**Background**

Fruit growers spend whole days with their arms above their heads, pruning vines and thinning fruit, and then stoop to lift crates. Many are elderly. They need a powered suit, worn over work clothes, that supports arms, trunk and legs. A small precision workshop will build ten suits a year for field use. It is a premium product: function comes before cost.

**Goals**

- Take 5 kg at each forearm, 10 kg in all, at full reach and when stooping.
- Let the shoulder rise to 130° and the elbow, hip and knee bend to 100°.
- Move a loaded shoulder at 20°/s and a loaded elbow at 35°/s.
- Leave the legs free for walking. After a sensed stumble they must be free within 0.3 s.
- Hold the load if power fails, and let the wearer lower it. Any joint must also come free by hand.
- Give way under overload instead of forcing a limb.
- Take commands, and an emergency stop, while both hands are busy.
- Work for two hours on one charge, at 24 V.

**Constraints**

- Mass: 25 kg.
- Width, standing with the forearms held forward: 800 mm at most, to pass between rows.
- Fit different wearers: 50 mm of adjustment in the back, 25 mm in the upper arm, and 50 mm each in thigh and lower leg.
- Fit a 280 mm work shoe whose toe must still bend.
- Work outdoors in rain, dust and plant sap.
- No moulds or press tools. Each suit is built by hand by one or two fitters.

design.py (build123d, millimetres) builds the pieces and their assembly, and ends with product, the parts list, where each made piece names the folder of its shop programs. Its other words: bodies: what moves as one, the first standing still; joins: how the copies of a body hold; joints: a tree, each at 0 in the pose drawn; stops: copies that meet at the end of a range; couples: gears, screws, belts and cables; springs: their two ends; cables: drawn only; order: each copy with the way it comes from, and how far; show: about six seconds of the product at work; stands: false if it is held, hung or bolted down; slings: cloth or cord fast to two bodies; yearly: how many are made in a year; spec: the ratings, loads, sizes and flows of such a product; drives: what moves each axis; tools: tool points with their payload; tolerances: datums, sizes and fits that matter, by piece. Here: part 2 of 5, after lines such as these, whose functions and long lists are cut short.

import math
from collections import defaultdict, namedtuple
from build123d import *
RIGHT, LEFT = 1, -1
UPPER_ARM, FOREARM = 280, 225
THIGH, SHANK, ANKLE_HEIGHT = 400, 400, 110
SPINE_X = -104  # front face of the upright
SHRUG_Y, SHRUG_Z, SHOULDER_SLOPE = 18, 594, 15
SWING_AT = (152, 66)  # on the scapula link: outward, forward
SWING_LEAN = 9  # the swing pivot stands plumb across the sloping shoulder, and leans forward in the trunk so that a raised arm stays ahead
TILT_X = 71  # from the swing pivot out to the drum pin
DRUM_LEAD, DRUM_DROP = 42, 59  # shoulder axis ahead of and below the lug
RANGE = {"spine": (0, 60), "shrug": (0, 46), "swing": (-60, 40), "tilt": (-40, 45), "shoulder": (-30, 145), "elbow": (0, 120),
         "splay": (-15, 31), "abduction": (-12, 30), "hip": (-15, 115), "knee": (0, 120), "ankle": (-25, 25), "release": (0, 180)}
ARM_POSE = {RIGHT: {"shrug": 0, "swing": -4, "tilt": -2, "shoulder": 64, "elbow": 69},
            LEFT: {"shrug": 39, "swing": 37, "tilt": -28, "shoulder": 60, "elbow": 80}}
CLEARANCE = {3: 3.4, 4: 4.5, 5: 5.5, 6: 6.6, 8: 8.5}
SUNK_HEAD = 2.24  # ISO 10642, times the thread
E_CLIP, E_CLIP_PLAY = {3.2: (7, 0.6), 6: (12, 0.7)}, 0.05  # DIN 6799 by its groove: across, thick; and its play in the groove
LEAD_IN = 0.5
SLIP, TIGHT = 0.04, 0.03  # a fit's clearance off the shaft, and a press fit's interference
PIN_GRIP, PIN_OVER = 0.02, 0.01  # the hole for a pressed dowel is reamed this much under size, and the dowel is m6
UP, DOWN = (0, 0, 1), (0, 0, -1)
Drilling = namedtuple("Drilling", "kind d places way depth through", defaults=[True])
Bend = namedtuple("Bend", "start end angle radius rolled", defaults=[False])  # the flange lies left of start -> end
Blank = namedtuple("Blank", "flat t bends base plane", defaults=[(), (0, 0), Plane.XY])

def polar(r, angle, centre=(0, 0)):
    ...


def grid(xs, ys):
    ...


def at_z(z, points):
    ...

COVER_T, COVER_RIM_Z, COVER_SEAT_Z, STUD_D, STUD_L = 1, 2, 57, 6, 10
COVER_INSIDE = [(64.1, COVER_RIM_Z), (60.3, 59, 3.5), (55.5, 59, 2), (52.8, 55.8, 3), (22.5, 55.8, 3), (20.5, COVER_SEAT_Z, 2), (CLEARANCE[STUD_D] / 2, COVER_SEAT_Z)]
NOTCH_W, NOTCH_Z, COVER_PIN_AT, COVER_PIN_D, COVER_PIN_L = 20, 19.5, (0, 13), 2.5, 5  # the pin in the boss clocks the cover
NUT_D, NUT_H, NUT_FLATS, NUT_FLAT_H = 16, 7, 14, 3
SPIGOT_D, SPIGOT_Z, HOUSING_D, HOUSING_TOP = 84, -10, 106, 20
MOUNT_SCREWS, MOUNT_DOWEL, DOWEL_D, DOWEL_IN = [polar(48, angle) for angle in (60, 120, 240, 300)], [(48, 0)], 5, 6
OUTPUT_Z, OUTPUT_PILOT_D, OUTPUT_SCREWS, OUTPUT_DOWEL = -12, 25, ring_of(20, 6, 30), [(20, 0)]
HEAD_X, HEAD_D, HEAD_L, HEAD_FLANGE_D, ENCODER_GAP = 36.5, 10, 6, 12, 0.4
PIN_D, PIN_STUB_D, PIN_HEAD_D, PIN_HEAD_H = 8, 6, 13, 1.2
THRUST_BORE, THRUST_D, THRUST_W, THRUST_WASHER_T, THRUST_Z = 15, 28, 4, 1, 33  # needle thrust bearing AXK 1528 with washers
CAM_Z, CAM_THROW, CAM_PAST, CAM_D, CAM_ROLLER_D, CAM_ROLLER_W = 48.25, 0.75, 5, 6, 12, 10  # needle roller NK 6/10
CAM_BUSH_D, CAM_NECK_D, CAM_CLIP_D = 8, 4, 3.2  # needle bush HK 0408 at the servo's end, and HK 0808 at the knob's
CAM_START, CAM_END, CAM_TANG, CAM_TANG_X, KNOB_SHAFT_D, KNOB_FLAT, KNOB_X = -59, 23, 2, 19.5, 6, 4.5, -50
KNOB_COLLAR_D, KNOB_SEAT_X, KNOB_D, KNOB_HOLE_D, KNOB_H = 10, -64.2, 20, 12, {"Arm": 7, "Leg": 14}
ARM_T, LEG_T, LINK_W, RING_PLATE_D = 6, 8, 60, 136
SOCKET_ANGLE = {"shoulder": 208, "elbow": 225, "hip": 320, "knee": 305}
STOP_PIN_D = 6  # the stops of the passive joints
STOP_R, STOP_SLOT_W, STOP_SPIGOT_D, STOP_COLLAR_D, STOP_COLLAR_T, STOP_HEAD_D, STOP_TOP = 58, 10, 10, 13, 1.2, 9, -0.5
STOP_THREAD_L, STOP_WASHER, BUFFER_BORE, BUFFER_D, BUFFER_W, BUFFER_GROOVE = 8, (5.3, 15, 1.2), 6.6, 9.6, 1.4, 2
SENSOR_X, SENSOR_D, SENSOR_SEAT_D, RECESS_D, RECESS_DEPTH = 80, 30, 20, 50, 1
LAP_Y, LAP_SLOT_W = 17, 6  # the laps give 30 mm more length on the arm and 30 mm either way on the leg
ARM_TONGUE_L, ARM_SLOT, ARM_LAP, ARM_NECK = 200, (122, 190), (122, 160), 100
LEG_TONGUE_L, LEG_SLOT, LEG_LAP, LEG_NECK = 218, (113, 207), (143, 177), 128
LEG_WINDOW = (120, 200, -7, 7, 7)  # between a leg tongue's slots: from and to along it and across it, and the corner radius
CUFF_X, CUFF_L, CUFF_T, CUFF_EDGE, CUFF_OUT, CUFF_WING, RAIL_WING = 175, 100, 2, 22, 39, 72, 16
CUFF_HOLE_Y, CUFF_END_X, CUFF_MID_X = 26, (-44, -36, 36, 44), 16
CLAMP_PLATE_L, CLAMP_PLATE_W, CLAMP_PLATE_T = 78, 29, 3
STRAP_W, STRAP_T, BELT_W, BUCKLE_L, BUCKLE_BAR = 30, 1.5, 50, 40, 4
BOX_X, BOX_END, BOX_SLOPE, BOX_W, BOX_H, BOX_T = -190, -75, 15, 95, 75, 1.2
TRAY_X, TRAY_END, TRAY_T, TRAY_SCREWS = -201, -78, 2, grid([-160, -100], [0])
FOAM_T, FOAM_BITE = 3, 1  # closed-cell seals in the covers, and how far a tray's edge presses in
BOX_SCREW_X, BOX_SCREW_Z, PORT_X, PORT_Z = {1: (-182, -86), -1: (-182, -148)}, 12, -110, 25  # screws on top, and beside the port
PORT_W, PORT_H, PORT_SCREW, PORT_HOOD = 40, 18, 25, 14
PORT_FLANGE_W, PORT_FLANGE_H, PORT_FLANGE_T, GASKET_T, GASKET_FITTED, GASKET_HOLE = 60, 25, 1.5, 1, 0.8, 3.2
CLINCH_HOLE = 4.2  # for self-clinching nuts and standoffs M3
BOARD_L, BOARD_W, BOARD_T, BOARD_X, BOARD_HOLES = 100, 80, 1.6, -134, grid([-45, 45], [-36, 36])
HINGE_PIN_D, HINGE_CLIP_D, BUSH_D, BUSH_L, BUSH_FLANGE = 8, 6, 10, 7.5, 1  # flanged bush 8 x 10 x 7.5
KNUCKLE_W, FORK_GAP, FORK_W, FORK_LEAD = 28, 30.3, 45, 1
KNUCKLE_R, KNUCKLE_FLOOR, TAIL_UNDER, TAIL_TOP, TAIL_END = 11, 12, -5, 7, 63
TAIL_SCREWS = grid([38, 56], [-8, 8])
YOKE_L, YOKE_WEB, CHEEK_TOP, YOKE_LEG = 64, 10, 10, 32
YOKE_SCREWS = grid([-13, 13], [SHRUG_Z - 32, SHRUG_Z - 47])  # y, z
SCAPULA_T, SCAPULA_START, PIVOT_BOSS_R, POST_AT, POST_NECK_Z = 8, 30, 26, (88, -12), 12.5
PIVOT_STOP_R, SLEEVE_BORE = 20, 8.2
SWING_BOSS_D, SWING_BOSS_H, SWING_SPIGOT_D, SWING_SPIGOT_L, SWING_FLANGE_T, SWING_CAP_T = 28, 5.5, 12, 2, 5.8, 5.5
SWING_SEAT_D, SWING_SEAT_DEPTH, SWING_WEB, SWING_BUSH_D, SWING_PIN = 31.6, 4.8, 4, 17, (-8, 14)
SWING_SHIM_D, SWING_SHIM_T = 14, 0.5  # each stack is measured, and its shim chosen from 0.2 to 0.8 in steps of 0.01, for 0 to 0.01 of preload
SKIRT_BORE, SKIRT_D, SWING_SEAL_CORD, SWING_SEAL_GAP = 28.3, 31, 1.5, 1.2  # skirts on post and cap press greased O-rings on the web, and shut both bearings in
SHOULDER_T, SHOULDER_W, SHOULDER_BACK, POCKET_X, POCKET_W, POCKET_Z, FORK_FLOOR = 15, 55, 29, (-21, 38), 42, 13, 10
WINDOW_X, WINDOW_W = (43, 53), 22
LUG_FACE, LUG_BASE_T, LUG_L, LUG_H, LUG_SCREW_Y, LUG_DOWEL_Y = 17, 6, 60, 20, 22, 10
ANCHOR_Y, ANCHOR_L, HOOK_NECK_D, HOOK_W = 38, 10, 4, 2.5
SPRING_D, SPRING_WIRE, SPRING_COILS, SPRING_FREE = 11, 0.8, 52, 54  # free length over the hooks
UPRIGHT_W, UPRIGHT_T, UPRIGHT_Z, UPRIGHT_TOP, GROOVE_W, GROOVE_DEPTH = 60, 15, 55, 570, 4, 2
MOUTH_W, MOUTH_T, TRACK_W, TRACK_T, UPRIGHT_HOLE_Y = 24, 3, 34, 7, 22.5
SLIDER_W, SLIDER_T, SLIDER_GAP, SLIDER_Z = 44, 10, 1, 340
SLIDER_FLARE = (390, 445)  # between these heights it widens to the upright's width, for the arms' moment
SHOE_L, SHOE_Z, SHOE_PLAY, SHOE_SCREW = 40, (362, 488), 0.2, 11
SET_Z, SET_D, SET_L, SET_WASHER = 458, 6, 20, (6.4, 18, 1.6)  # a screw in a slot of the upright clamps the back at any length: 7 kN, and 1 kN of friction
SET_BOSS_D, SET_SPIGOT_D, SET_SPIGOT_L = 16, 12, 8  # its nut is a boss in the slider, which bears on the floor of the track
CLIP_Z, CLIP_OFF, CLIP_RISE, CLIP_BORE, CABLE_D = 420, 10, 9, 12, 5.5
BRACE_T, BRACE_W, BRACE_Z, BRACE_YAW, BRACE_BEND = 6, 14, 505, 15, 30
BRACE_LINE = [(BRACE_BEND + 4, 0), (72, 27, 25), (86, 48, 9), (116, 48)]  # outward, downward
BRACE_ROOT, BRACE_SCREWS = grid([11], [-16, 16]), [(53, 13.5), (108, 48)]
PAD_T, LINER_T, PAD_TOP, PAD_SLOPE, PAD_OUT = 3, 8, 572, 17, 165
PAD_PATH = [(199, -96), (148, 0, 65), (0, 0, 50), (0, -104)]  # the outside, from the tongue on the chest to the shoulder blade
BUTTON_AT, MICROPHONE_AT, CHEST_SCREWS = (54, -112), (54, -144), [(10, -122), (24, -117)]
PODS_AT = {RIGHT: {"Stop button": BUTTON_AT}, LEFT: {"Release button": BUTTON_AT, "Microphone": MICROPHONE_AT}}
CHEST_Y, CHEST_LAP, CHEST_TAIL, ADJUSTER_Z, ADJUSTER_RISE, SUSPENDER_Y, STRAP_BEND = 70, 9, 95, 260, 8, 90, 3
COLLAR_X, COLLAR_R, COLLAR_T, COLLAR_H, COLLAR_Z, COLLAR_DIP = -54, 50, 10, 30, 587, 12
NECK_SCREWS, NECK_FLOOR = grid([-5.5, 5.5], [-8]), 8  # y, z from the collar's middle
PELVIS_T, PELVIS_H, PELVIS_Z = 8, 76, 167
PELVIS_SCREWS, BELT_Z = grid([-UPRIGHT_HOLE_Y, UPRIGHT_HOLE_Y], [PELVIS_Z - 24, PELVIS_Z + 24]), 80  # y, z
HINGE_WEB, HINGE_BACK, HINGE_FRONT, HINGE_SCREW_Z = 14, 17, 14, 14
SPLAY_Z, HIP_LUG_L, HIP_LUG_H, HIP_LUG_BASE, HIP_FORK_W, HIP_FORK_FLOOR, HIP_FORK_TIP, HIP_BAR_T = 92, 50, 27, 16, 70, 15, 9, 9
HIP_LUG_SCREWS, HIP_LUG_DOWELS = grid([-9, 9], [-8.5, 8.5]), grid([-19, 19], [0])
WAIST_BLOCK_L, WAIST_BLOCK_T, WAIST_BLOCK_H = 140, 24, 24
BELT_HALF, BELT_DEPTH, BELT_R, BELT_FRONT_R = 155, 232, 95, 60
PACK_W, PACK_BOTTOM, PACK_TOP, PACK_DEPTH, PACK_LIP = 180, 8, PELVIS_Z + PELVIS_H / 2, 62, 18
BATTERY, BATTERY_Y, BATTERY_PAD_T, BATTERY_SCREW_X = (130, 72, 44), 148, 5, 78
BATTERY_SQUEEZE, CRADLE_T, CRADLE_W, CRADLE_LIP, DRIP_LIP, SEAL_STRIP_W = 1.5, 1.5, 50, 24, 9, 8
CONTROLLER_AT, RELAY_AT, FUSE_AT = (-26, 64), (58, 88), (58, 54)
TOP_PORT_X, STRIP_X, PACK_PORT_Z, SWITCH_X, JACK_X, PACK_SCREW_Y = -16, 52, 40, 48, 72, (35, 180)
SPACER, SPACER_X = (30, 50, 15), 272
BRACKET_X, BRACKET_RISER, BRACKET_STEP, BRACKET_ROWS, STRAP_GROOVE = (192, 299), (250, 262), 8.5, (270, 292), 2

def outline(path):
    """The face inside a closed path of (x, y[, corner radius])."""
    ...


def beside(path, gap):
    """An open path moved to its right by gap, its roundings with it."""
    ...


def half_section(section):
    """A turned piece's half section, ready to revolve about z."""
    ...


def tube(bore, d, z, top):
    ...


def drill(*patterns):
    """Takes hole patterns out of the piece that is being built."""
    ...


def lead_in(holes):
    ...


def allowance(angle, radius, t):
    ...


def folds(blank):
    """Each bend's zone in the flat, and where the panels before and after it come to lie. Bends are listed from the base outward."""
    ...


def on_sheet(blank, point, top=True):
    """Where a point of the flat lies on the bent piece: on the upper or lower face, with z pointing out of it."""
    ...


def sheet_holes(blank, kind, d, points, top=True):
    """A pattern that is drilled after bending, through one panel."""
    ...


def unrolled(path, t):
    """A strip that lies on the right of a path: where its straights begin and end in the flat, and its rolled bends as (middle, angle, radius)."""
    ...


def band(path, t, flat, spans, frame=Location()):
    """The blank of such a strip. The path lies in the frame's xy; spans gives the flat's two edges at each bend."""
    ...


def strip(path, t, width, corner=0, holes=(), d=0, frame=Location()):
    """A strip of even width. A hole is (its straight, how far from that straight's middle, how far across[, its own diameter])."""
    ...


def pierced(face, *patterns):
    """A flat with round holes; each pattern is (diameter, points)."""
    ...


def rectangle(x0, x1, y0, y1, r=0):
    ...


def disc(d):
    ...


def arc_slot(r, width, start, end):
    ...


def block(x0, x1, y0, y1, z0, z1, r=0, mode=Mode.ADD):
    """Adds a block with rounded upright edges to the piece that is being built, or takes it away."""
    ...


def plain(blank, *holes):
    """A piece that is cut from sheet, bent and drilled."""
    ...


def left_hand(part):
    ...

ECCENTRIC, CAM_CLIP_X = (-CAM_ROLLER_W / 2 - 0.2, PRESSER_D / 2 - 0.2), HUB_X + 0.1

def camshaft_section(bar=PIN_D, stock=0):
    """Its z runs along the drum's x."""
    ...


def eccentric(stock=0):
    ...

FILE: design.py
def make_camshaft():
    with BuildPart() as shaft:
        revolve(half_section(camshaft_section()), Axis.Z)
        extrude(Pos(0, 0, ECCENTRIC[0]) * (disc(2 * PIN_D) - eccentric()), ECCENTRIC[1] - ECCENTRIC[0], mode=Mode.SUBTRACT)
        revolve(half_section(tube(CAM_CLIP_D, PIN_D, CAM_CLIP_X, CAM_CLIP_X + E_CLIP[CAM_CLIP_D][1] + E_CLIP_PLAY)), Axis.Z, mode=Mode.SUBTRACT)
        for way in (1, -1):
            block(-PIN_D, PIN_D, way * (CAM_TANG - SLIP) / 2, way * PIN_D, CAM_TANG_X, CAM_END, mode=Mode.SUBTRACT)
        block(-PIN_D, PIN_D, KNOB_FLAT - KNOB_SHAFT_D / 2 - SLIP, PIN_D, CAM_START, KNOB_X, mode=Mode.SUBTRACT)
    return shaft.part


COVER_HOLES = [Drilling("plain", KNOB_HOLE_D, [(KNOB_SEAT_X + 1, 0, CAM_Z)], (1, 0, 0), 4), Drilling("plain", COVER_PIN_D + 0.1, at_z(COVER_SEAT_Z + COVER_T, [COVER_PIN_AT]), DOWN, COVER_T)]


def make_drum_cover():
    with BuildPart() as cover:
        revolve(Plane.XZ * outline(COVER_INSIDE + beside(COVER_INSIDE, COVER_T)[::-1]), Axis.Z)
        block(0, RING_PLATE_D, -NOTCH_W / 2, NOTCH_W / 2, 0, NOTCH_Z, mode=Mode.SUBTRACT)  # for the plug
        drill(*COVER_HOLES)
    return cover.part


COVER_NUT = [(STUD_D / 2, 0), (NUT_D / 2, 0), (NUT_D / 2, NUT_H, 1.2), (STUD_D / 2, NUT_H)]


def make_cover_nut():
    with BuildPart() as nut:
        revolve(half_section(COVER_NUT), Axis.Z)
        for way in (1, -1):
            block(-NUT_D, NUT_D, way * NUT_FLATS / 2, way * NUT_D, NUT_H - NUT_FLAT_H, NUT_H, mode=Mode.SUBTRACT)
    return nut.part


# ================================================================ links
# Each plate lies between z = -t and 0. Ring plates have only through features, and are turned over for the left side.
LINK_T = {"shoulder": ARM_T, "elbow": ARM_T, "hip": LEG_T, "knee": LEG_T}
STRAIGHT = {"shoulder": -90, "elbow": 0, "hip": -90, "knee": 0}  # where the driven link points on the ring plate at 0 degrees
FLEXES = {"shoulder": 1, "elbow": 1, "hip": 1, "knee": -1}


def link_angle(joint, value):
    return STRAIGHT[joint] + FLEXES[joint] * value


def stop_slot(joint):
    """The stop pin meets the slot's ends half a degree past the drive's range."""
    return arc_slot(STOP_R, STOP_SLOT_W, *sorted(link_angle(joint, value) for value in RANGE[joint]))


def ring_plate_holes(joint):
    clocked = lambda points: [tuple(Vector(p).rotate(Axis.Z, SOCKET_ANGLE[joint])) for p in points]
    t, neck = LINK_T[joint], RING_PLATES[joint]
    return [Drilling("plain", CLEARANCE[5], clocked(MOUNT_SCREWS) + at_z(0, neck.passing), DOWN, t), Drilling("ream", DOWEL_D, clocked(MOUNT_DOWEL), DOWN, t),
            *([Drilling("tap", 5, at_z(0, neck.tapped), DOWN, t)] if neck.tapped else [])]


def lug_dowel_holes(joint):
    """In the ring plates that hang on a lug."""
    dowels = RING_PLATES[joint].dowels
    return [Drilling("ream", DOWEL_D, at_z(0, dowels), DOWN, LINK_T[joint])] if dowels else []


def ring_with(neck):
    with BuildSketch() as plan:
        Circle(RING_PLATE_D / 2)
        add(neck)
        joints = [v for v in plan.vertices() if abs(Vector(v).length - RING_PLATE_D / 2) < 1e-3 and neck.outer_wire().distance_to(v) < 1e-3]
        fillet(joints, 12)
    return plan.face()


def make_ring_plate(joint):
    with BuildPart() as plate:
        extrude(ring_with(outline(RING_PLATES[joint].path)), -LINK_T[joint])
        Hole(SPIGOT_D / 2)
        extrude(stop_slot(joint), -LINK_T[joint], mode=Mode.SUBTRACT)
        drill(*ring_plate_holes(joint), *lug_dowel_holes(joint))
    return plate.part


def neck_to(x):
    return [(0, LINK_W / 2), (x, LINK_W / 2, 8), (x, -LINK_W / 2, 8), (0, -LINK_W / 2)]


PELVIS_X = SPINE_X - UPRIGHT_T  # front face of the pelvis plate
SPLAY_X = PELVIS_X + HINGE_BACK
LUG_SCREWS = grid([-DRUM_LEAD - LUG_SCREW_Y, -DRUM_LEAD + LUG_SCREW_Y], [DRUM_DROP])
ANCHOR_AT = (-DRUM_LEAD - ANCHOR_Y, DRUM_DROP)
SPACER_SCREWS, BRACKET_SCREWS = grid([SPACER_X], [-LAP_Y, LAP_Y]), grid(BRACKET_ROWS, [-LAP_Y, LAP_Y])
Neck = namedtuple("Neck", "path tapped dowels passing", defaults=[[], []])  # the outline that is added to the ring, and its holes for M5 threads, dowels and M5 screws
EAR_X, EAR_TOP = HIP_LUG_L / 2 + 3, SPLAY_Z + HIP_LUG_H / 2 + 2
RING_PLATES = {
    "shoulder": Neck([(0, 10), (0, DRUM_DROP + 6), (-12, DRUM_DROP + LUG_H / 2, 12), (ANCHOR_AT[0] - 7, DRUM_DROP + LUG_H / 2, 9), (ANCHOR_AT[0] - 7, DRUM_DROP - LUG_H / 2 + 2, 9), (-70, DRUM_DROP - LUG_H / 2 - 3, 9), (-50, 10)],
                     LUG_SCREWS + [ANCHOR_AT], grid([-DRUM_LEAD - LUG_DOWEL_Y, -DRUM_LEAD + LUG_DOWEL_Y], [DRUM_DROP])),
    "elbow": Neck(neck_to(ARM_NECK - UPPER_ARM), grid([x - UPPER_ARM for x in ARM_LAP], [-LAP_Y, LAP_Y]) + TRAY_SCREWS),
    "hip": Neck([(EAR_X, 0), (EAR_X, EAR_TOP, 6), (-EAR_X, EAR_TOP, 6), (-EAR_X, 0)], [], *([(x, SPLAY_Z + y) for x, y in points] for points in (HIP_LUG_DOWELS, HIP_LUG_SCREWS))),
    "knee": Neck(neck_to(LEG_NECK - THIGH), [(x - THIGH, y) for x, y in grid(LEG_LAP, [-LAP_Y, LAP_Y]) + BRACKET_SCREWS] + TRAY_SCREWS)}


def make_shoulder_ring():
    return make_ring_plate("shoulder")


def make_elbow_ring():
    return make_ring_plate("elbow")


def make_hip_ring():
    return make_ring_plate("hip")


def make_thigh_link():
    return make_ring_plate("knee")


def tongue_plan(length):
    return outline([(-LINK_W / 2, -LINK_W / 2, LINK_W / 2), (length, -LINK_W / 2, 4), (length, LINK_W / 2, 4), (-LINK_W / 2, LINK_W / 2, LINK_W / 2)])


def lap_slots(slot):
    r = LAP_SLOT_W / 2
    return [rectangle(slot[0] - r, slot[1] + r, y - r, y + r, r) for y in (-LAP_Y, LAP_Y)]


def tongue_holes(t):
    return [Drilling("plain", CLEARANCE[5], at_z(0, OUTPUT_SCREWS), DOWN, t), Drilling("ream", DOWEL_D, at_z(0, OUTPUT_DOWEL), DOWN, t), Drilling("ream", STOP_SPIGOT_D, [(STOP_R, 0, 0)], DOWN, t),
            Drilling("ream", HEAD_D, [(HEAD_X, 0, 0)], DOWN, t)]


def sensor_recess():
    """It ends short of the stop pin's collar."""
    with BuildSketch() as recess:
        with Locations((SENSOR_X, 0)):
            Circle(RECESS_D / 2)
        add(rectangle(0, STOP_R + STOP_COLLAR_D / 2, -LINK_W, LINK_W), mode=Mode.SUBTRACT)
        fillet(recess.vertices(), 7)
    return recess.face()


def make_tongue(length, t, slots=(), holes=()):
    """A link on a drum's output. The recess gathers the strain that the sensor reads."""
    with BuildPart() as link:
        extrude(tongue_plan(length), -t)
        Hole(OUTPUT_PILOT_D / 2)
        with Locations((SENSOR_X, 0)):
            Hole(SENSOR_SEAT_D / 2)
        extrude(sensor_recess(), RECESS_DEPTH, dir=DOWN, mode=Mode.SUBTRACT)
        for slot in slots:
            extrude(slot, -t, mode=Mode.SUBTRACT)
        drill(*tongue_holes(t), *holes)
    return link.part


def make_arm_tongue():
    return make_tongue(ARM_TONGUE_L, ARM_T, lap_slots(ARM_SLOT))


def make_leg_tongue():
    return make_tongue(LEG_TONGUE_L, LEG_T, [*lap_slots(LEG_SLOT), rectangle(*LEG_WINDOW)])


def stop_pin_section(t):
    """It ends short of the link's inner face, so that its screw draws the collar down."""
    foot, spigot, collar = OUTPUT_Z - t + 0.3, (STOP_SPIGOT_D + TIGHT) / 2, OUTPUT_Z + STOP_COLLAR_T
    return [(0, foot), (spigot, foot, 0.3), (spigot, OUTPUT_Z), (STOP_COLLAR_D / 2, OUTPUT_Z), (STOP_COLLAR_D / 2, collar, 0.3), (STOP_HEAD_D / 2, collar, LEAD_IN), (STOP_HEAD_D / 2, STOP_TOP, 0.3), (0, STOP_TOP)]


def stop_pin_thread(t):
    return Drilling("tap", 5, [(0, *stop_pin_section(t)[0])], UP, STOP_THREAD_L, False)


def buffer_groove(t):
    return BUFFER_BORE, STOP_HEAD_D, -(t + BUFFER_GROOVE) / 2, -(t - BUFFER_GROOVE) / 2


def make_stop_pin(t):
    with BuildPart() as pin:
        revolve(half_section(stop_pin_section(t)), Axis.Z)
        revolve(half_section(tube(*buffer_groove(t))), Axis.Z, mode=Mode.SUBTRACT)
        drill(stop_pin_thread(t))
    return pin.part


def make_arm_stop_pin():
    return make_stop_pin(ARM_T)


def make_leg_stop_pin():
    return make_stop_pin(LEG_T)


CUFF_END_SCREWS = grid([CUFF_X + x for x in CUFF_END_X], [-CUFF_HOLE_Y, CUFF_HOLE_Y])
CUFF_MID_SCREWS = grid([CUFF_X - CUFF_MID_X, CUFF_X + CUFF_MID_X], [-CUFF_HOLE_Y, CUFF_HOLE_Y])
FOREARM_HOLES = [Drilling("tap", 3, at_z(0, CUFF_END_SCREWS), DOWN, ARM_T), Drilling("tap", 4, at_z(0, CUFF_MID_SCREWS), DOWN, ARM_T)]


def make_forearm_link():
    return make_tongue(FOREARM, ARM_T, holes=FOREARM_HOLES)


def cuff_blank(wing):
    """An angle on the link's edge, about its own middle; the wing turns in over the forearm."""
    flat_end, zone = CUFF_OUT - 2 * CUFF_T, allowance(90, CUFF_T, CUFF_T)
    flat = pierced(rectangle(-CUFF_L / 2, CUFF_L / 2, CUFF_EDGE - 1, flat_end + zone + wing - 2 * CUFF_T, 2),
                   (CLEARANCE[3], grid(CUFF_END_X, [CUFF_HOLE_Y])), (CLEARANCE[4], grid([-CUFF_MID_X, CUFF_MID_X], [CUFF_HOLE_Y])))
    return Blank(flat, CUFF_T, [Bend((-CUFF_L / 2, flat_end + zone / 2), (CUFF_L / 2, flat_end + zone / 2), -90, CUFF_T)], (0, CUFF_HOLE_Y))


def make_cuff():
    return plain(cuff_blank(CUFF_WING))


def make_cuff_rail():
    return plain(cuff_blank(RAIL_WING))


def clamp_plate_blank():
    plan = rectangle(-CLAMP_PLATE_W / 2, CLAMP_PLATE_W / 2, -CLAMP_PLATE_L / 2, CLAMP_PLATE_L / 2, 2)
    return Blank(pierced(plan, (CLEARANCE[4], grid([0], [-CUFF_HOLE_Y, CUFF_HOLE_Y])), (CLEARANCE[3], grid([0], [-CUFF_HOLE_Y / 2, CUFF_HOLE_Y / 2]))), CLAMP_PLATE_T)


def make_clamp_plate():
    return plain(clamp_plate_blank())


# Across the forearm: x toward the wing, y outward. The loop begins and ends on the wing, under the buckle.
WRIST_BUCKLE = CUFF_T - 42
WRIST_PATH = [(CUFF_OUT, WRIST_BUCKLE + BUCKLE_BAR / 2), (CUFF_OUT, CUFF_T, 2 * CUFF_T), (-CUFF_OUT, CUFF_T, 2 * CUFF_T), (-CUFF_OUT, -98, 50), (CUFF_OUT, -98, 24), (CUFF_OUT, WRIST_BUCKLE - BUCKLE_BAR / 2)]


def wrist_strap_blank():
    return strip(WRIST_PATH, STRAP_T, STRAP_W, holes=[(1, CUFF_HOLE_Y, 0)], d=CLEARANCE[4])


def make_wrist_strap():
    return plain(wrist_strap_blank())


# ================================================================ boxes
def tray_wall(z, t, r):
    """How far past the floor's flat a height on a folded wall lies, in the blank."""
    return allowance(90, r, t) + z - t - r


TRAY_HALF = BOX_W / 2 - BOX_T - 2 * TRAY_T  # where the floor's flat ends
TRAY_H, TRAY_CORNER, PORT_SCREWS = BOX_H - BOX_T - FOAM_T + FOAM_BITE, FOAM_T + FOAM_BITE, grid([-PORT_SCREW, PORT_SCREW], [0])
BOARD_SCREWS = [(BOARD_X + x, y) for x, y in BOARD_HOLES]


def box_tray_blank():
    wall, middle = lambda z: TRAY_HALF + tray_wall(z, TRAY_T, TRAY_T), TRAY_HALF + allowance(90, TRAY_T, TRAY_T) / 2
    half = [(TRAY_END, wall(TRAY_H), TRAY_CORNER), (TRAY_X + (TRAY_H - 2 * TRAY_T) * BOX_SLOPE / BOX_H, wall(TRAY_H), TRAY_CORNER), (TRAY_X, wall(2 * TRAY_T + 0.5))]  # its edge presses into the cover's seal all round
    with BuildSketch() as flat:
        add(pierced(outline(half + [(x, -y, *r) for x, y, *r in half[::-1]]), (CLEARANCE[5], TRAY_SCREWS)))
        with Locations((PORT_X, -wall(PORT_Z))):
            RectangleRounded(PORT_W + 0.4, PORT_H + 0.4, 1, mode=Mode.SUBTRACT)
    return Blank(flat.face(), TRAY_T, [Bend((TRAY_X, middle), (TRAY_END, middle), 90, TRAY_T), Bend((TRAY_END, -middle), (TRAY_X, -middle), 90, TRAY_T)], (BOARD_X, 0))


def box_tray_holes():
    blank, wall = box_tray_blank(), lambda z: TRAY_HALF + tray_wall(z, TRAY_T, TRAY_T)
    outside = [grid(BOX_SCREW_X[1], [wall(BOX_SCREW_Z)]), grid(BOX_SCREW_X[-1], [-wall(BOX_SCREW_Z)]) + grid([PORT_X - PORT_SCREW, PORT_X + PORT_SCREW], [-wall(PORT_Z)])]
    return [sheet_holes(blank, "plain", CLINCH_HOLE, BOARD_SCREWS), *(sheet_holes(blank, "plain", CLINCH_HOLE, points, top=False) for points in outside)]


def make_right_box_tray():
    return plain(box_tray_blank(), *box_tray_holes())


def make_left_box_tray():
    return left_hand(make_right_box_tray())


def box_cover_blank():
    """Five sides from one cross; the long sides reach over the edges of the ends, and the corners are filled with sealant."""
    t, foot, gap = BOX_T, 0.5, 0.1
    lean = math.atan2(BOX_SLOPE, BOX_H)
    turn, setback = 90 - math.degrees(lean), 2 * t * math.tan(math.pi / 4 - lean / 2)
    x0, x1, y1, zone, sloped = BOX_X + setback, BOX_END - 2 * t, BOX_W / 2 - 2 * t, allowance(90, t, t), allowance(turn, t, t)
    side = lambda z: y1 + zone + BOX_H - 2 * t - z  # from a height on a long side to the flat
    shoulder, end_y = side(BOX_H - 2 * t - 1), y1 + t - gap
    front, back = x1 + zone + BOX_H - 2 * t - foot, x0 - sloped - (BOX_H - foot - t * math.sin(lean)) / math.cos(lean) + setback
    slant = lambda z: BOX_X - BOX_SLOPE * (1 - z / BOX_H)
    half = [(front, end_y), (x1 + zone + 1, end_y), (x1 + zone + 1, y1), (x1, y1), (x1, shoulder), (BOX_END, shoulder), (BOX_END, side(foot), 1),
            (slant(foot), side(foot), 1), (slant(BOX_H - 2 * t - 1), shoulder), (x0, shoulder), (x0, y1), (x0 - sloped - 1, y1), (x0 - sloped - 1, end_y), (back, end_y)]
    with BuildSketch() as flat:
        add(pierced(outline(half + [(x, -y, *r) for x, y, *r in half[::-1]]), (CLEARANCE[3], [(x, way * side(BOX_SCREW_Z)) for way in (1, -1) for x in BOX_SCREW_X[way]])))
        add(rectangle(PORT_X - PORT_FLANGE_W / 2 - 0.5, PORT_X + PORT_FLANGE_W / 2 + 0.5, -side(-10), -side(PORT_Z + PORT_FLANGE_H / 2 + 0.5), 2), mode=Mode.SUBTRACT)
    y, a, b = y1 + zone / 2, x1 + zone / 2, x0 - sloped / 2
    bends = [Bend((a, y1), (a, -y1), -90, t), Bend((b, -y1), (b, y1), -turn, t), Bend((x0, y), (x1, y), -90, t), Bend((x1, -y), (x0, -y), -90, t)]
    return Blank(flat.face(), t, bends, (BOARD_X, 0), Plane.XY.offset(BOX_H - t))


def make_right_box_cover():
    return plain(box_cover_blank())


def make_left_box_cover():
    return left_hand(make_right_box_cover())


def box_seal_blank():
    """One strip lines the cover's ends and roof, so that it lies on the tray's whole edge."""
    x, z, foot = BOX_END - BOX_T - FOAM_T, TRAY_H - FOAM_BITE, 0.5
    slant = lambda height: BOX_X - BOX_SLOPE * (1 - height / BOX_H) + (BOX_T + FOAM_T) * math.hypot(1, BOX_SLOPE / BOX_H)
    return strip([(x, foot), (x, z, FOAM_T), (slant(z), z, FOAM_T), (slant(foot), foot)], FOAM_T, BOX_W - 2 * BOX_T - 0.2)


def make_box_seal():
    return plain(box_seal_blank())


def port_flange():
    return rectangle(-PORT_FLANGE_W / 2, PORT_FLANGE_W / 2, -PORT_FLANGE_H / 2, PORT_FLANGE_H / 2, 2)


def port_body():
    return rectangle(-PORT_W / 2, PORT_W / 2, -PORT_H / 2, PORT_H / 2, 1)

def port_gasket_blank():
    return Blank(pierced(port_flange() - port_body(), (GASKET_HOLE, PORT_SCREWS)), GASKET_T, base=(0, (PORT_H + PORT_FLANGE_H) / 4))


def make_port_gasket():
    return plain(port_gasket_blank())


def make_board():
    with BuildPart() as board:
        extrude(pierced(rectangle(-BOARD_L / 2, BOARD_L / 2, -BOARD_W / 2, BOARD_W / 2), (3.2, BOARD_HOLES)), BOARD_T)
    return board.part


def make_driver_board():
    return make_board()


def make_controller_board():
    return make_board()


PACK_HALF, PACK_LOW, PACK_HIGH = PACK_W / 2 - 2 * TRAY_T, PACK_BOTTOM + 2 * TRAY_T, PACK_TOP - 2 * TRAY_T  # where the floor's flat ends
BATTERY_SCREWS = grid([-BATTERY_SCREW_X, BATTERY_SCREW_X], [BATTERY_Y])
CONTROLLER_SCREWS = [(CONTROLLER_AT[0] + x, CONTROLLER_AT[1] + y) for x, y in BOARD_HOLES]
UNIT_EAR, STRIP_SCREW, SWITCH_D, JACK_D = 19, 26, 12, 8
UNIT_SCREWS = [(x + way * UNIT_EAR, y) for x, y in (RELAY_AT, FUSE_AT) for way in (-1, 1)]


def waist_tray_blank():
    """Its walls meet at the corners, which are filled with sealant."""
    wall, zone, cut = lambda z: tray_wall(z, TRAY_T, TRAY_T), allowance(90, TRAY_T, TRAY_T), TRAY_T
    x, full, sealed, lip = PACK_HALF, PACK_W / 2 - 0.1, PACK_W / 2 - FOAM_T + FOAM_BITE, PACK_HALF + wall(PACK_LIP)
    rim, step, relief = wall(PACK_DEPTH - FOAM_T + FOAM_BITE), wall(PACK_LIP), zone + 0.5
    corner = [(sealed, rim, 4), (sealed, step), (full, step), (full, relief), (x, relief), (x, 0), (x + relief, 0), (x + relief, cut - 0.1), (lip, cut - 0.1)]  # from an end wall's rim to a side lip
    half = [(px, PACK_LOW - py, *r) for px, py, *r in corner] + [(px, PACK_HIGH + py, *r) for px, py, *r in corner[::-1]]
    low_row, high_row = PACK_LOW - wall(PACK_PORT_Z), PACK_HIGH + wall(PACK_PORT_Z)
    with BuildSketch() as flat:
        add(pierced(outline(half + [(-px, py, *r) for px, py, *r in half[::-1]]), (CLEARANCE[5], PELVIS_SCREWS + BATTERY_SCREWS), (SWITCH_D + 0.3, [(SWITCH_X, low_row)]), (JACK_D + 0.3, [(JACK_X, low_row)])))
        with Locations((TOP_PORT_X, high_row), (0, low_row)):
            RectangleRounded(PORT_W + 0.4, PORT_H + 0.4, 1, mode=Mode.SUBTRACT)
    bends = [Bend((x + zone / 2, PACK_HIGH), (x + zone / 2, PACK_LOW), 90, TRAY_T), Bend((-x - zone / 2, PACK_LOW), (-x - zone / 2, PACK_HIGH), 90, TRAY_T),
             Bend((-x, PACK_HIGH + zone / 2), (x, PACK_HIGH + zone / 2), 90, TRAY_T), Bend((x, PACK_LOW - zone / 2), (-x, PACK_LOW - zone / 2), 90, TRAY_T)]
    return Blank(flat.face(), TRAY_T, bends, (0, 100))


def waist_tray_holes():
    blank, wall = waist_tray_blank(), lambda z: tray_wall(z, TRAY_T, TRAY_T)
    outside = [grid([TOP_PORT_X - PORT_SCREW, TOP_PORT_X + PORT_SCREW, STRIP_X - STRIP_SCREW, STRIP_X + STRIP_SCREW], [PACK_HIGH + wall(PACK_PORT_Z)]),
               grid([-PORT_SCREW, PORT_SCREW], [PACK_LOW - wall(PACK_PORT_Z)]), *(grid([way * (PACK_HALF + wall(BOX_SCREW_Z))], PACK_SCREW_Y) for way in (-1, 1))]
    return [sheet_holes(blank, "plain", CLINCH_HOLE, CONTROLLER_SCREWS + UNIT_SCREWS), *(sheet_holes(blank, "plain", CLINCH_HOLE, points, top=False) for points in outside)]


def make_waist_tray():
    return plain(waist_tray_blank(), *waist_tray_holes())


def waist_cover_blank():
    t, x = BOX_T, PACK_W / 2 - BOX_T
    zone, side = allowance(90, t, t), lambda z: x + allowance(90, t, t) + PACK_DEPTH - t - z
    top = PACK_TOP + 0.1  # beyond it the drip lip reaches over the tray's top wall
    half = [(side(1), PACK_BOTTOM, 3), (side(1), top), (x, top), (x, top + zone + DRIP_LIP - t, 2)]
    flat = pierced(outline(half + [(-px, py, *r) for px, py, *r in half[::-1]]), (CLEARANCE[3], grid([-side(BOX_SCREW_Z), side(BOX_SCREW_Z)], PACK_SCREW_Y)))
    bends = [Bend((-x, top + zone / 2), (x, top + zone / 2), -90, t), Bend((x + zone / 2, top), (x + zone / 2, PACK_BOTTOM), -90, t), Bend((-x - zone / 2, PACK_BOTTOM), (-x - zone / 2, top), -90, t)]
    return Blank(flat, t, bends, (0, 100), Plane.XY.offset(PACK_DEPTH))


def make_waist_cover():
    return plain(waist_cover_blank())


def waist_seal_blank():
    x, z, foot = PACK_W / 2 - FOAM_T, PACK_DEPTH - FOAM_T, PACK_LIP + 0.1
    return strip([(x, foot), (x, z, FOAM_T), (-x, z, FOAM_T), (-x, foot)], FOAM_T, SEAL_STRIP_W)


def make_waist_seal():
    return plain(waist_seal_blank())


UNDER_BATTERY = [(x, y - BATTERY_Y) for x, y in PELVIS_SCREWS if y < PELVIS_Z]


def cradle_blank():
    """The pack stands on its lower lip, and its ears lie under the strap's."""
    t, x, ear = CRADLE_T, CRADLE_W / 2, STRAP_W / 2
    y, zone = BATTERY[1] / 2 + 0.2 - t, allowance(90, t, t)
    quarter = [(BATTERY_SCREW_X + 7, ear, 3), (x, ear, 3), (x, y + tray_wall(CRADLE_LIP, t, t), 4)]
    half = quarter + [(-px, py, r) for px, py, r in quarter[::-1]]
    flat = pierced(outline(half + [(-px, -py, r) for px, py, r in half]), (12, UNDER_BATTERY), (CLEARANCE[5], grid([-BATTERY_SCREW_X, BATTERY_SCREW_X], [0])))
    return Blank(flat, t, [Bend((-x, y + zone / 2), (x, y + zone / 2), 90, t), Bend((x, -y - zone / 2), (-x, -y - zone / 2), 90, t)])


def make_battery_cradle():
    return plain(cradle_blank())


def battery_pad_blank():
    x, y = BATTERY[0] / 2 - 4, BATTERY[1] / 2 - 2
    return Blank(pierced(rectangle(-x, x, -y, y, 3), (12, UNDER_BATTERY)), BATTERY_PAD_T, base=(0, 20))


def make_battery_pad():
    return plain(battery_pad_blank())


def battery_strap_blank():
    x, top, foot = BATTERY[0] / 2, BATTERY_PAD_T - BATTERY_SQUEEZE + BATTERY[2], BATTERY_SCREW_X + 7
    path = [(foot, 0), (x, 0, 2 * STRAP_T + 0.5), (x, top, 4), (-x, top, 4), (-x, 0, 2 * STRAP_T + 0.5), (-foot, 0)]
    off = BATTERY_SCREW_X - (foot + x + 2 * STRAP_T + 0.5) / 2
    return strip(path, STRAP_T, STRAP_W, holes=[(0, -off, 0), (4, off, 0)], d=CLEARANCE[5])


def make_battery_strap():
    return plain(battery_strap_blank())


# ================================================================ shoulder linkage
ACROSS = Plane.XZ  # sections of hinge pieces lie here, and their pins along y


def rocker(distance, normal, run):
    """A flat that lies on a floor at that distance from the pin: its foot point, and its tip run further round."""
    foot = polar(distance, normal)
    return foot, polar(abs(run), normal + math.copysign(90, run), foot)


def knuckle_eye():
    """From its top round to its toe. Toe and heel lie on the fork's floor at the two ends of the range."""
    rest = SHOULDER_SLOPE - 90
    toe_run = (TAIL_UNDER - polar(KNUCKLE_FLOOR, rest)[1]) / math.sin(math.radians(SHOULDER_SLOPE))
    toe, heel = rocker(KNUCKLE_FLOOR, rest, toe_run), rocker(KNUCKLE_FLOOR, rest - RANGE["shrug"][1], -7)
    return [(-KNUCKLE_R, KNUCKLE_R, 10), (-KNUCKLE_R, -2, 8), (*heel[1], 1), heel[0], *toe]


def knuckle_plan():
    return outline([*knuckle_eye(), (TAIL_END, TAIL_UNDER, 1), (TAIL_END, TAIL_TOP, 3), (24, TAIL_TOP, 20), (4, KNUCKLE_R, 15)])


def fork_section(gap, floor, mouth):
    """The room between two cheeks, with a lead-in at its mouth: x from floor to mouth, y across."""
    half = [(floor, gap / 2), (mouth - FORK_LEAD, gap / 2), (mouth + 1, gap / 2 + FORK_LEAD + 1), (mouth + 14, gap / 2 + FORK_LEAD + 1)]
    return outline(half + [(x, -y) for x, y in half[::-1]])


def fork_reliefs(gap, floor, d):
    """Holes that take the cutter's radius out of a fork's corners."""
    return grid([floor + d / 3], [d / 3 - gap / 2, gap / 2 - d / 3])


BUSH_HOLE = Drilling("ream", BUSH_D, [(0, KNUCKLE_W / 2, 0)], (0, -1, 0), KNUCKLE_W)
TAIL_HOLES = Drilling("plain", CLEARANCE[5], at_z(TAIL_TOP, TAIL_SCREWS), DOWN, TAIL_TOP - TAIL_UNDER)


def make_knuckle():
    with BuildPart() as knuckle:
        extrude(ACROSS * knuckle_plan(), KNUCKLE_W / 2, both=True)
        drill(BUSH_HOLE, TAIL_HOLES)
    return knuckle.part


SLIDER_FRONT = SLIDER_GAP + SLIDER_T  # ahead of the upright
YOKE_UNDER = -KNUCKLE_FLOOR - YOKE_WEB
YOKE_PINS = Drilling("ream", HINGE_PIN_D, [(-FORK_W / 2, y, 0) for y in (-SHRUG_Y, SHRUG_Y)], (1, 0, 0), FORK_W)
YOKE_TAPS = [Drilling("plain", CLEARANCE[5], [(FORK_W / 2, y, z - SHRUG_Z) for y, z in YOKE_SCREWS], (-1, 0, 0), FORK_W / 2 - SLIDER_FRONT),
             Drilling("tap", 4, [(FORK_W / 2, y, COLLAR_Z - SHRUG_Z + z) for y, z in NECK_SCREWS], (-1, 0, 0), 10, False)]


def make_yoke():
    with BuildPart() as yoke:
        block(-FORK_W / 2, FORK_W / 2, -YOKE_L / 2, YOKE_L / 2, YOKE_UNDER - YOKE_LEG, CHEEK_TOP, 3)
        extrude(Plane.ZX * fork_section(FORK_GAP, -KNUCKLE_FLOOR, CHEEK_TOP), YOKE_L, both=True, mode=Mode.SUBTRACT)
        block(-FORK_W, SLIDER_FRONT, -YOKE_L, YOKE_L, YOKE_UNDER - YOKE_LEG, YOKE_UNDER, mode=Mode.SUBTRACT)
        drill(YOKE_PINS, lead_in(YOKE_PINS), *YOKE_TAPS)
    return yoke.part


SLANT = (SWING_LEAN, SHOULDER_SLOPE, 0)  # the turn that stands the right swing pivot's axis upright on its link
SWING_STOP = polar(PIVOT_STOP_R, 180 + sum(RANGE["swing"]) / 2)


def slant(side=RIGHT):
    return Rot(side * SLANT[0], *SLANT[1:]).inverse()


def swing_seat(side=RIGHT):
    """The swing pivot's frame on the scapula link."""
    return Pos(SWING_AT[0], side * SWING_AT[1], SWING_BOSS_H) * slant(side)


def slanted(frame, kind, d, point, depth, through=True, way=DOWN):
    """A hole along a frame's z."""
    return Drilling(kind, d, [tuple((frame * Pos(point)).position)], tuple((frame * Pos(way)).position - frame.position), depth, through)


SCAPULA_HOLES = Drilling("tap", 5, at_z(0, TAIL_SCREWS + [POST_AT]), DOWN, SCAPULA_T)
SPOT_FACE = slanted(swing_seat(), "flat", 8, (*SWING_STOP, 2.5), 4.2, False)
SCAPULA_PIVOT = [slanted(swing_seat(), "tap", 8, (0, 0, 0), 16.5), slanted(swing_seat(), "flat", SWING_SPIGOT_D, (0, 0, 0), SWING_SPIGOT_L + 0.3, False),
                 slanted(swing_seat(), "ream", STOP_PIN_D - PIN_GRIP, (*SWING_STOP, -1.7), 8.5)]


def scapula_plan():
    (x, y), r = SWING_AT, PIVOT_BOSS_R
    return outline([(SCAPULA_START, -15, 3), (102, -19, 14), (x + r - 6, y - 14, r), (x + r - 6, y + r - 6, r - 8), (x - r + 4, y + r - 6, r - 8), (76, 15, 20), (SCAPULA_START, 15, 3)])


def make_right_scapula_link():
    with BuildPart() as link:
        extrude(scapula_plan(), -SCAPULA_T)
        extrude(Pos(SWING_AT) * disc(SWING_BOSS_D), 2 * SWING_BOSS_H)
        extrude(swing_seat() * disc(SWING_BOSS_D + 3), 2 * SWING_BOSS_H, mode=Mode.SUBTRACT)
        drill(SCAPULA_HOLES, SPOT_FACE, *SCAPULA_PIVOT)
    return link.part


def make_left_scapula_link():
    return left_hand(make_right_scapula_link())


def pivot_slot(joint, middle):
    """The stop pin meets its ends."""
    half = (RANGE[joint][1] - RANGE[joint][0]) / 2 - math.degrees(0.1 / PIVOT_STOP_R)
    return arc_slot(PIVOT_STOP_R, STOP_PIN_D + 0.2, middle - half, middle + half)


SHOULDER_END, WEB_UNDER = TILT_X + SHOULDER_T / 2, SWING_FLANGE_T + THRUST_W
PLATE_RISE = WEB_UNDER - SWING_SEAT_DEPTH  # along the pivot, from the boss to the plate's underside
SWING_SLOT_TOP = SWING_PIN[1] + 1 - PLATE_RISE
SWING_BORE = slanted(slant(), "ream", SWING_BUSH_D, (0, 0, SWING_SEAT_DEPTH + SWING_WEB), SWING_WEB)
TILT_BORE = Drilling("ream", HINGE_PIN_D, [(TILT_X, -SHOULDER_W / 2, SHOULDER_T / 2)], (0, 1, 0), SHOULDER_W)
FORK_RELIEFS = Drilling("plain", 6, at_z(SHOULDER_T, fork_reliefs(FORK_GAP, TILT_X - FORK_FLOOR, 6)), DOWN, SHOULDER_T)


def shoulder_plan():
    y = SHOULDER_W / 2
    return outline([(-SHOULDER_BACK, -y, 10), (SHOULDER_END, -y, 2), (SHOULDER_END, y, 2), (-SHOULDER_BACK, y, 10)])


def shoulder_pocket():
    return rectangle(*POCKET_X, -POCKET_W / 2, POCKET_W / 2, 6)


def shoulder_window():
    return rectangle(*WINDOW_X, -WINDOW_W / 2, WINDOW_W / 2, 3.2)


def shoulder_fork():
    return fork_section(FORK_GAP, TILT_X - FORK_FLOOR, SHOULDER_END)


def make_right_shoulder_plate():
    with BuildPart() as plate:
        extrude(shoulder_plan(), SHOULDER_T)
        extrude(Pos(0, 0, POCKET_Z) * shoulder_pocket(), SHOULDER_T - POCKET_Z, mode=Mode.SUBTRACT)
        for opening in (shoulder_window(), shoulder_fork()):
            extrude(opening, SHOULDER_T, mode=Mode.SUBTRACT)
        for face, z, depth in ((disc(SWING_SEAT_D), SWING_SEAT_DEPTH + SWING_WEB, SHOULDER_T), (disc(SWING_SEAT_D), SWING_SEAT_DEPTH, -SHOULDER_T), (pivot_slot("swing", 180), SWING_SLOT_TOP, -SHOULDER_T)):
            extrude(slant() * Pos(0, 0, z) * face, depth, mode=Mode.SUBTRACT)
        drill(SWING_BORE, lead_in(SWING_BORE), TILT_BORE, lead_in(TILT_BORE), FORK_RELIEFS)
    return plate.part


def make_left_shoulder_plate():
    return left_hand(make_right_shoulder_plate())


SWING_CAP_Z, SKIRT_H = WEB_UNDER + SWING_WEB + THRUST_W, THRUST_W - SWING_SEAL_GAP
SWING_POST_TOP, SKIRT_TOP = SWING_CAP_Z - SWING_SHIM_T, SWING_FLANGE_T + SKIRT_H
SWING_POST = [(SLEEVE_BORE / 2, -SWING_SPIGOT_L), ((SWING_SPIGOT_D - SLIP) / 2, -SWING_SPIGOT_L, 0.3), ((SWING_SPIGOT_D - SLIP) / 2, 0), (SKIRT_D / 2, 0, 1), (SKIRT_D / 2, SKIRT_TOP),
              ((THRUST_BORE - SLIP) / 2, SKIRT_TOP), ((THRUST_BORE - SLIP) / 2, SWING_POST_TOP, 0.3), (SLEEVE_BORE / 2, SWING_POST_TOP)]
SWING_POST_SEAT = (THRUST_BORE - SLIP, SKIRT_BORE, SWING_FLANGE_T, SKIRT_TOP)
SWING_CAP = [(CLEARANCE[8] / 2, 0), (SKIRT_BORE / 2, 0), (SKIRT_BORE / 2, -SKIRT_H, 0.3), (SKIRT_D / 2, -SKIRT_H), (SKIRT_D / 2, SWING_CAP_T, 1), (CLEARANCE[8] / 2, SWING_CAP_T, (8 * SUNK_HEAD - CLEARANCE[8]) / 2)]


def make_swing_post():
    with BuildPart() as post:
        revolve(half_section(SWING_POST), Axis.Z)
        revolve(half_section(tube(*SWING_POST_SEAT)), Axis.Z, mode=Mode.SUBTRACT)
    return post.part


def make_swing_cap():
    with BuildPart() as cap:
        revolve(half_section(SWING_CAP), Axis.Z)
    return cap.part


def lug_plan():
    """Its two horns lie on the floor of the shoulder plate's fork at the ends of the range."""
    upper, lower = (rocker(FORK_FLOOR, 180 - SHOULDER_SLOPE - value, run) for value, run in zip(RANGE["tilt"][::-1], (-5, 5)))
    nose = polar(FORK_FLOOR + 0.5, 180 - SHOULDER_SLOPE - sum(RANGE["tilt"]) / 2)
    return outline([(LUG_FACE, -LUG_H / 2), (LUG_FACE, LUG_H / 2), (LUG_FACE - LUG_BASE_T, LUG_H / 2), (*upper[1], 1), upper[0], (*nose, 6), lower[0], (*lower[1], 1), (0, -LUG_H / 2, 10)])


LUG_HOLES = Drilling("sunk", 5, [(LUG_FACE - LUG_BASE_T, y, 0) for y in (-LUG_SCREW_Y, LUG_SCREW_Y)], (1, 0, 0), LUG_BASE_T)
LUG_DOWELS = Drilling("ream", DOWEL_D - PIN_GRIP, [(LUG_FACE, y, 0) for y in (-LUG_DOWEL_Y, LUG_DOWEL_Y)], (-1, 0, 0), DOWEL_IN + 0.5, False)  # they carry the drum's torque


def make_drum_lug():
    with BuildPart() as lug:
        extrude(ACROSS * lug_plan(), KNUCKLE_W / 2, both=True)
        block(LUG_FACE - LUG_BASE_T, LUG_FACE, -LUG_L / 2, LUG_L / 2, -LUG_H / 2, LUG_H / 2)
        drill(BUSH_HOLE, LUG_HOLES, LUG_DOWELS)
    return lug.part


def on_scapula(side):
    """The frames of the shoulder plate and of the drum lug, seen from the scapula link."""
    top = Pos(0, 0, TAIL_UNDER) * swing_seat(side) * Rot(0, 0, side * ARM_POSE[side]["swing"]) * Pos(0, 0, PLATE_RISE) * slant(side).inverse()
    return top, top * Pos(TILT_X, 0, SHOULDER_T / 2) * Rot(0, -SHOULDER_SLOPE - ARM_POSE[side]["tilt"], 0)


def spring_ends(side):
    """The spring hooks round the neck of the post on the scapula link, and into the anchor on the shoulder ring."""
    return Vector(POST_AT[0], side * POST_AT[1], TAIL_UNDER + POST_NECK_Z), (on_scapula(side)[1] * Pos(LUG_FACE - ANCHOR_L, -side * ANCHOR_Y, 0)).position


HOOK_GAP = 4.5  # from where a hook bears to the first coil


def spring_length(side):
    start, end = spring_ends(side)
    return round((end - start).length - 2 * HOOK_GAP, 1)


def make_spring(side):
    with BuildPart() as spring:
        revolve(half_section(tube(SPRING_D - 2 * SPRING_WIRE, SPRING_D, 0, spring_length(side))), Axis.Z)
    return spring.part


def make_right_spring():
    return make_spring(RIGHT)


def make_left_spring():
    return make_spring(LEFT)


# ================================================================ spine and pads
# These stand in the trunk's axes, with x = 0 on the upright's front face.
def upright_section():
    y, groove, track = UPRIGHT_W / 2, (GROOVE_W - UPRIGHT_T) / 2, -MOUTH_T - TRACK_T
    half = [(-UPRIGHT_T, y), (groove - GROOVE_W, y), (groove - GROOVE_W, y - GROOVE_DEPTH), (groove, y - GROOVE_DEPTH), (groove, y), (0, y),
            (0, MOUTH_W / 2), (-MOUTH_T, MOUTH_W / 2), (-MOUTH_T, TRACK_W / 2), (track, TRACK_W / 2)]
    return half + [(px, -py) for px, py in half[::-1]]


WAIST_BLOCK_Z, UPRIGHT_WALL = PACK_TOP + WAIST_BLOCK_H / 2, UPRIGHT_T - MOUTH_T - TRACK_T
SPINE_STOPS = (SHOE_Z[0] - SHOE_L / 2 - STOP_PIN_D / 2, SHOE_Z[0] + SHOE_L / 2 + RANGE["spine"][1] + STOP_PIN_D / 2)  # the lower shoe runs between them
CLIP_SCREWS = grid([-UPRIGHT_HOLE_Y, UPRIGHT_HOLE_Y], [CLIP_Z])
UPRIGHT_HOLES = [Drilling("tap", 5, [(-UPRIGHT_T, y, z) for y, z in PELVIS_SCREWS + grid([-UPRIGHT_HOLE_Y, UPRIGHT_HOLE_Y], [BELT_Z, WAIST_BLOCK_Z])], (1, 0, 0), UPRIGHT_T),
                 Drilling("tap", 4, [(-UPRIGHT_T, y, z) for y, z in CLIP_SCREWS], (1, 0, 0), UPRIGHT_T),
                 Drilling("ream", STOP_PIN_D - PIN_GRIP, [(-UPRIGHT_T, 0, z) for z in SPINE_STOPS], (1, 0, 0), UPRIGHT_WALL)]


def spine_slot():
    r = CLEARANCE[SET_D] / 2
    return Plane.YZ.offset(-UPRIGHT_T) * rectangle(-r, r, SET_Z - r - 1, SET_Z + RANGE["spine"][1] + r + 1, r)


def make_upright():
    with BuildPart() as upright:
        extrude(Pos(0, 0, UPRIGHT_Z) * outline(upright_section()), UPRIGHT_TOP - UPRIGHT_Z)
        extrude(spine_slot(), UPRIGHT_WALL, dir=(1, 0, 0), mode=Mode.SUBTRACT)
        drill(*UPRIGHT_HOLES)
    return upright.part


SLIDER_TOP = SHRUG_Z + YOKE_UNDER
SHOE_SCREWS = [(0, z + way * SHOE_SCREW) for z in SHOE_Z for way in (-1, 1)]
SLIDER_HOLES = [Drilling("sunk", 5, at_z(0, SHOE_SCREWS), DOWN, SLIDER_T), Drilling("tap", 5, at_z(0, YOKE_SCREWS), DOWN, SLIDER_T),
                Drilling("tap", 5, at_z(0, [(way * x, BRACE_Z + y) for x, y in BRACE_ROOT for way in (-1, 1)]), DOWN, SLIDER_T),
                Drilling("ream", SET_SPIGOT_D, [(0, SET_Z, 0)], DOWN, SLIDER_T)]


def slider_plan():
    half = [(SLIDER_W / 2, SLIDER_Z, 4), (SLIDER_W / 2, SLIDER_FLARE[0], 60), (UPRIGHT_W / 2, SLIDER_FLARE[1], 60), (UPRIGHT_W / 2, SLIDER_TOP, 1)]
    return outline(half + [(-x, y, r) for x, y, r in half[::-1]])


def make_slider():
    """x across, y up, z forward."""
    with BuildPart() as slider:
        extrude(slider_plan(), -SLIDER_T)
        drill(*SLIDER_HOLES)
    return slider.part


SET_BOSS_L = SLIDER_GAP + MOUTH_T + TRACK_T
SET_BOSS = [(SET_D / 2, -SET_BOSS_L), (SET_BOSS_D / 2, -SET_BOSS_L, LEAD_IN), (SET_BOSS_D / 2, 0), ((SET_SPIGOT_D + TIGHT) / 2, 0),
            ((SET_SPIGOT_D + TIGHT) / 2, SET_SPIGOT_L, LEAD_IN), (SET_D / 2, SET_SPIGOT_L)]


def make_clamp_boss():
    """z = 0 lies on the slider's back."""
    with BuildPart() as boss:
        revolve(half_section(SET_BOSS), Axis.Z)
    return boss.part


SHOE_H, SHOE_NECK, SHOE_NECK_W = SLIDER_GAP + MOUTH_T + TRACK_T - SHOE_PLAY, SLIDER_GAP + MOUTH_T + SHOE_PLAY, MOUTH_W - 1
SHOE_HOLES = Drilling("tap", 5, at_z(0, grid([0], [-SHOE_SCREW, SHOE_SCREW])), DOWN, SHOE_H)


def shoe_plan():
    return rectangle(SHOE_PLAY - TRACK_W / 2, TRACK_W / 2 - SHOE_PLAY, -SHOE_L / 2, SHOE_L / 2, 2)


def make_shoe():
    with BuildPart() as shoe:
        extrude(shoe_plan(), -SHOE_H)
        for way in (1, -1):
            block(way * SHOE_NECK_W / 2, way * TRACK_W, -SHOE_L, SHOE_L, -SHOE_NECK, 0, mode=Mode.SUBTRACT)
        drill(SHOE_HOLES)
    return shoe.part


def brace_blank():
    """The right one: in the flat, x runs outward and y down."""
    root, neck = 24, BRACE_LINE[0][0]
    upper, lower = beside(BRACE_LINE, BRACE_W / 2), beside(BRACE_LINE, -BRACE_W / 2)
    plan = outline([(1, -root, 3), (BRACE_BEND - 8, -root, 3), (BRACE_BEND - 4, -8), (neck, -8), *upper[1:-1], (*upper[-1], 5), (*lower[-1], 5), *lower[-2:0:-1], (neck, 8), (BRACE_BEND - 4, 8), (BRACE_BEND - 8, root, 3), (1, root, 3)])
    return Blank(pierced(plan, (CLEARANCE[5], BRACE_ROOT)), BRACE_T, [Bend((BRACE_BEND, 8), (BRACE_BEND, -8), BRACE_YAW, 3 * BRACE_T)], (11, 0), Plane((SLIDER_FRONT, 0, BRACE_Z), (0, -1, 0), (1, 0, 0)))


def brace_holes():
    return sheet_holes(brace_blank(), "plain", CLEARANCE[4], BRACE_SCREWS)


def make_right_brace():
    return plain(brace_blank(), brace_holes())


def make_left_brace():
    return left_hand(make_right_brace())


def pad_frame():
    """x forward from the brace's face, y up, z outward along the slope of the right shoulder."""
    root = on_sheet(brace_blank(), (BRACE_LINE[0][0], 0)).position
    return Pos(root.X, root.Y, PAD_TOP) * Rot(0, 0, BRACE_YAW) * Rot(90 + PAD_SLOPE, 0, 0)


def pad_blank(side=RIGHT, under=0, t=PAD_T, proud=0):
    """The shell, or a layer that lies under below its outside and stands proud of its edges; drawn on the right, with that side's holes. In the flat, y runs inward."""
    path = beside(PAD_PATH, -under - t)
    (tongue, top, back), _ = unrolled(path, t)
    out, armpit, chest, nape = -PAD_OUT - proud, 6 - PAD_OUT - proud, -95 + proud, -12 + proud
    plan = outline([(0, armpit + 10, 14), (tongue[1] - 1, armpit), (top[0] + 1, armpit), (top[1] - 1, out), (back[0] + 1, out), (back[1], out + 22, 12), (back[1], nape - 14, 12), (back[0] + 1, nape), (top[1] - 1, nape), (top[0] + 1, chest), (tongue[1] - 1, chest), (0, chest - 12, 14)])
    spots = [pad_frame().inverse() * Pos(place) for place in brace_holes().places]
    holes = [(back[1] + PAD_PATH[-1][1] - spot.position.Y, -spot.position.Z) for spot in spots] + [*PODS_AT[side].values(), *CHEST_SCREWS]
    return band(path, t, pierced(plan, (10 if under else CLEARANCE[4], holes)), [(armpit, chest), (out, nape)], pad_frame())


def pad_liner_blank(side=RIGHT):
    return pad_blank(side, PAD_T, LINER_T, 2)


def make_right_pad():
    return plain(pad_blank())


def make_left_pad():
    return left_hand(plain(pad_blank(LEFT)))


def make_right_pad_liner():
    return plain(pad_liner_blank())


def make_left_pad_liner():
    return left_hand(plain(pad_liner_blank(LEFT)))


BELT_FRONT = BELT_DEPTH + STRAP_T
CHEST_X = BELT_FRONT + ADJUSTER_RISE


def chest_strap_blank():
    """The right one. From its tail it rises parallel to the spine, and turns onto the pad's tongue by a slanting fold."""
    rising, y, pad = Plane((CHEST_X, -CHEST_Y, ADJUSTER_Z - CHEST_TAIL), UP, (1, 0, 0)), STRAP_W / 2, pad_blank()
    screws = [on_sheet(pad, point, top=False) for point in CHEST_SCREWS]
    tongue = Plane(rising.location.inverse() * screws[0])
    normal, angle = tongue.z_dir, tongue.z_dir.get_angle(Vector(UP))
    past = (allowance(angle, STRAP_BEND, STRAP_T) / 2 - STRAP_BEND * math.tan(math.radians(angle / 2))) * math.sin(math.radians(angle))
    crease = lambda across: ((tongue.origin.dot(normal) + past - across * normal.Y) / normal.X, across)
    blank = Blank(rectangle(0, 2 * crease(0)[0], -y, y), STRAP_T, [Bend(crease(y), crease(-y), -angle, STRAP_BEND, True)], (y, 0), rising)
    upper = folds(blank)[0][1][1]
    holes = [tuple((upper.inverse() * place).position)[:2] for place in screws]
    return blank._replace(flat=pierced(rectangle(0, round(holes[-1][0] + CHEST_LAP), -y, y), (CLEARANCE[4], holes)))


def make_right_chest_strap():
    return plain(chest_strap_blank())


def make_left_chest_strap():
    return left_hand(make_right_chest_strap())


def flat_strap(start, end):
    return Blank(rectangle(start, end, -STRAP_W / 2, STRAP_W / 2), STRAP_T, base=((start + end) / 2, 0))


def sternum_strap_blank():
    """One half, from the buckle to a chest strap."""
    return flat_strap(BUCKLE_BAR / 2, CHEST_Y + STRAP_W / 2)


def make_sternum_strap():
    return plain(sternum_strap_blank())


def belt_strap_blank():
    """From the belt up to a cam buckle."""
    return flat_strap(BELT_Z, ADJUSTER_Z)


def make_belt_strap():
    return plain(belt_strap_blank())
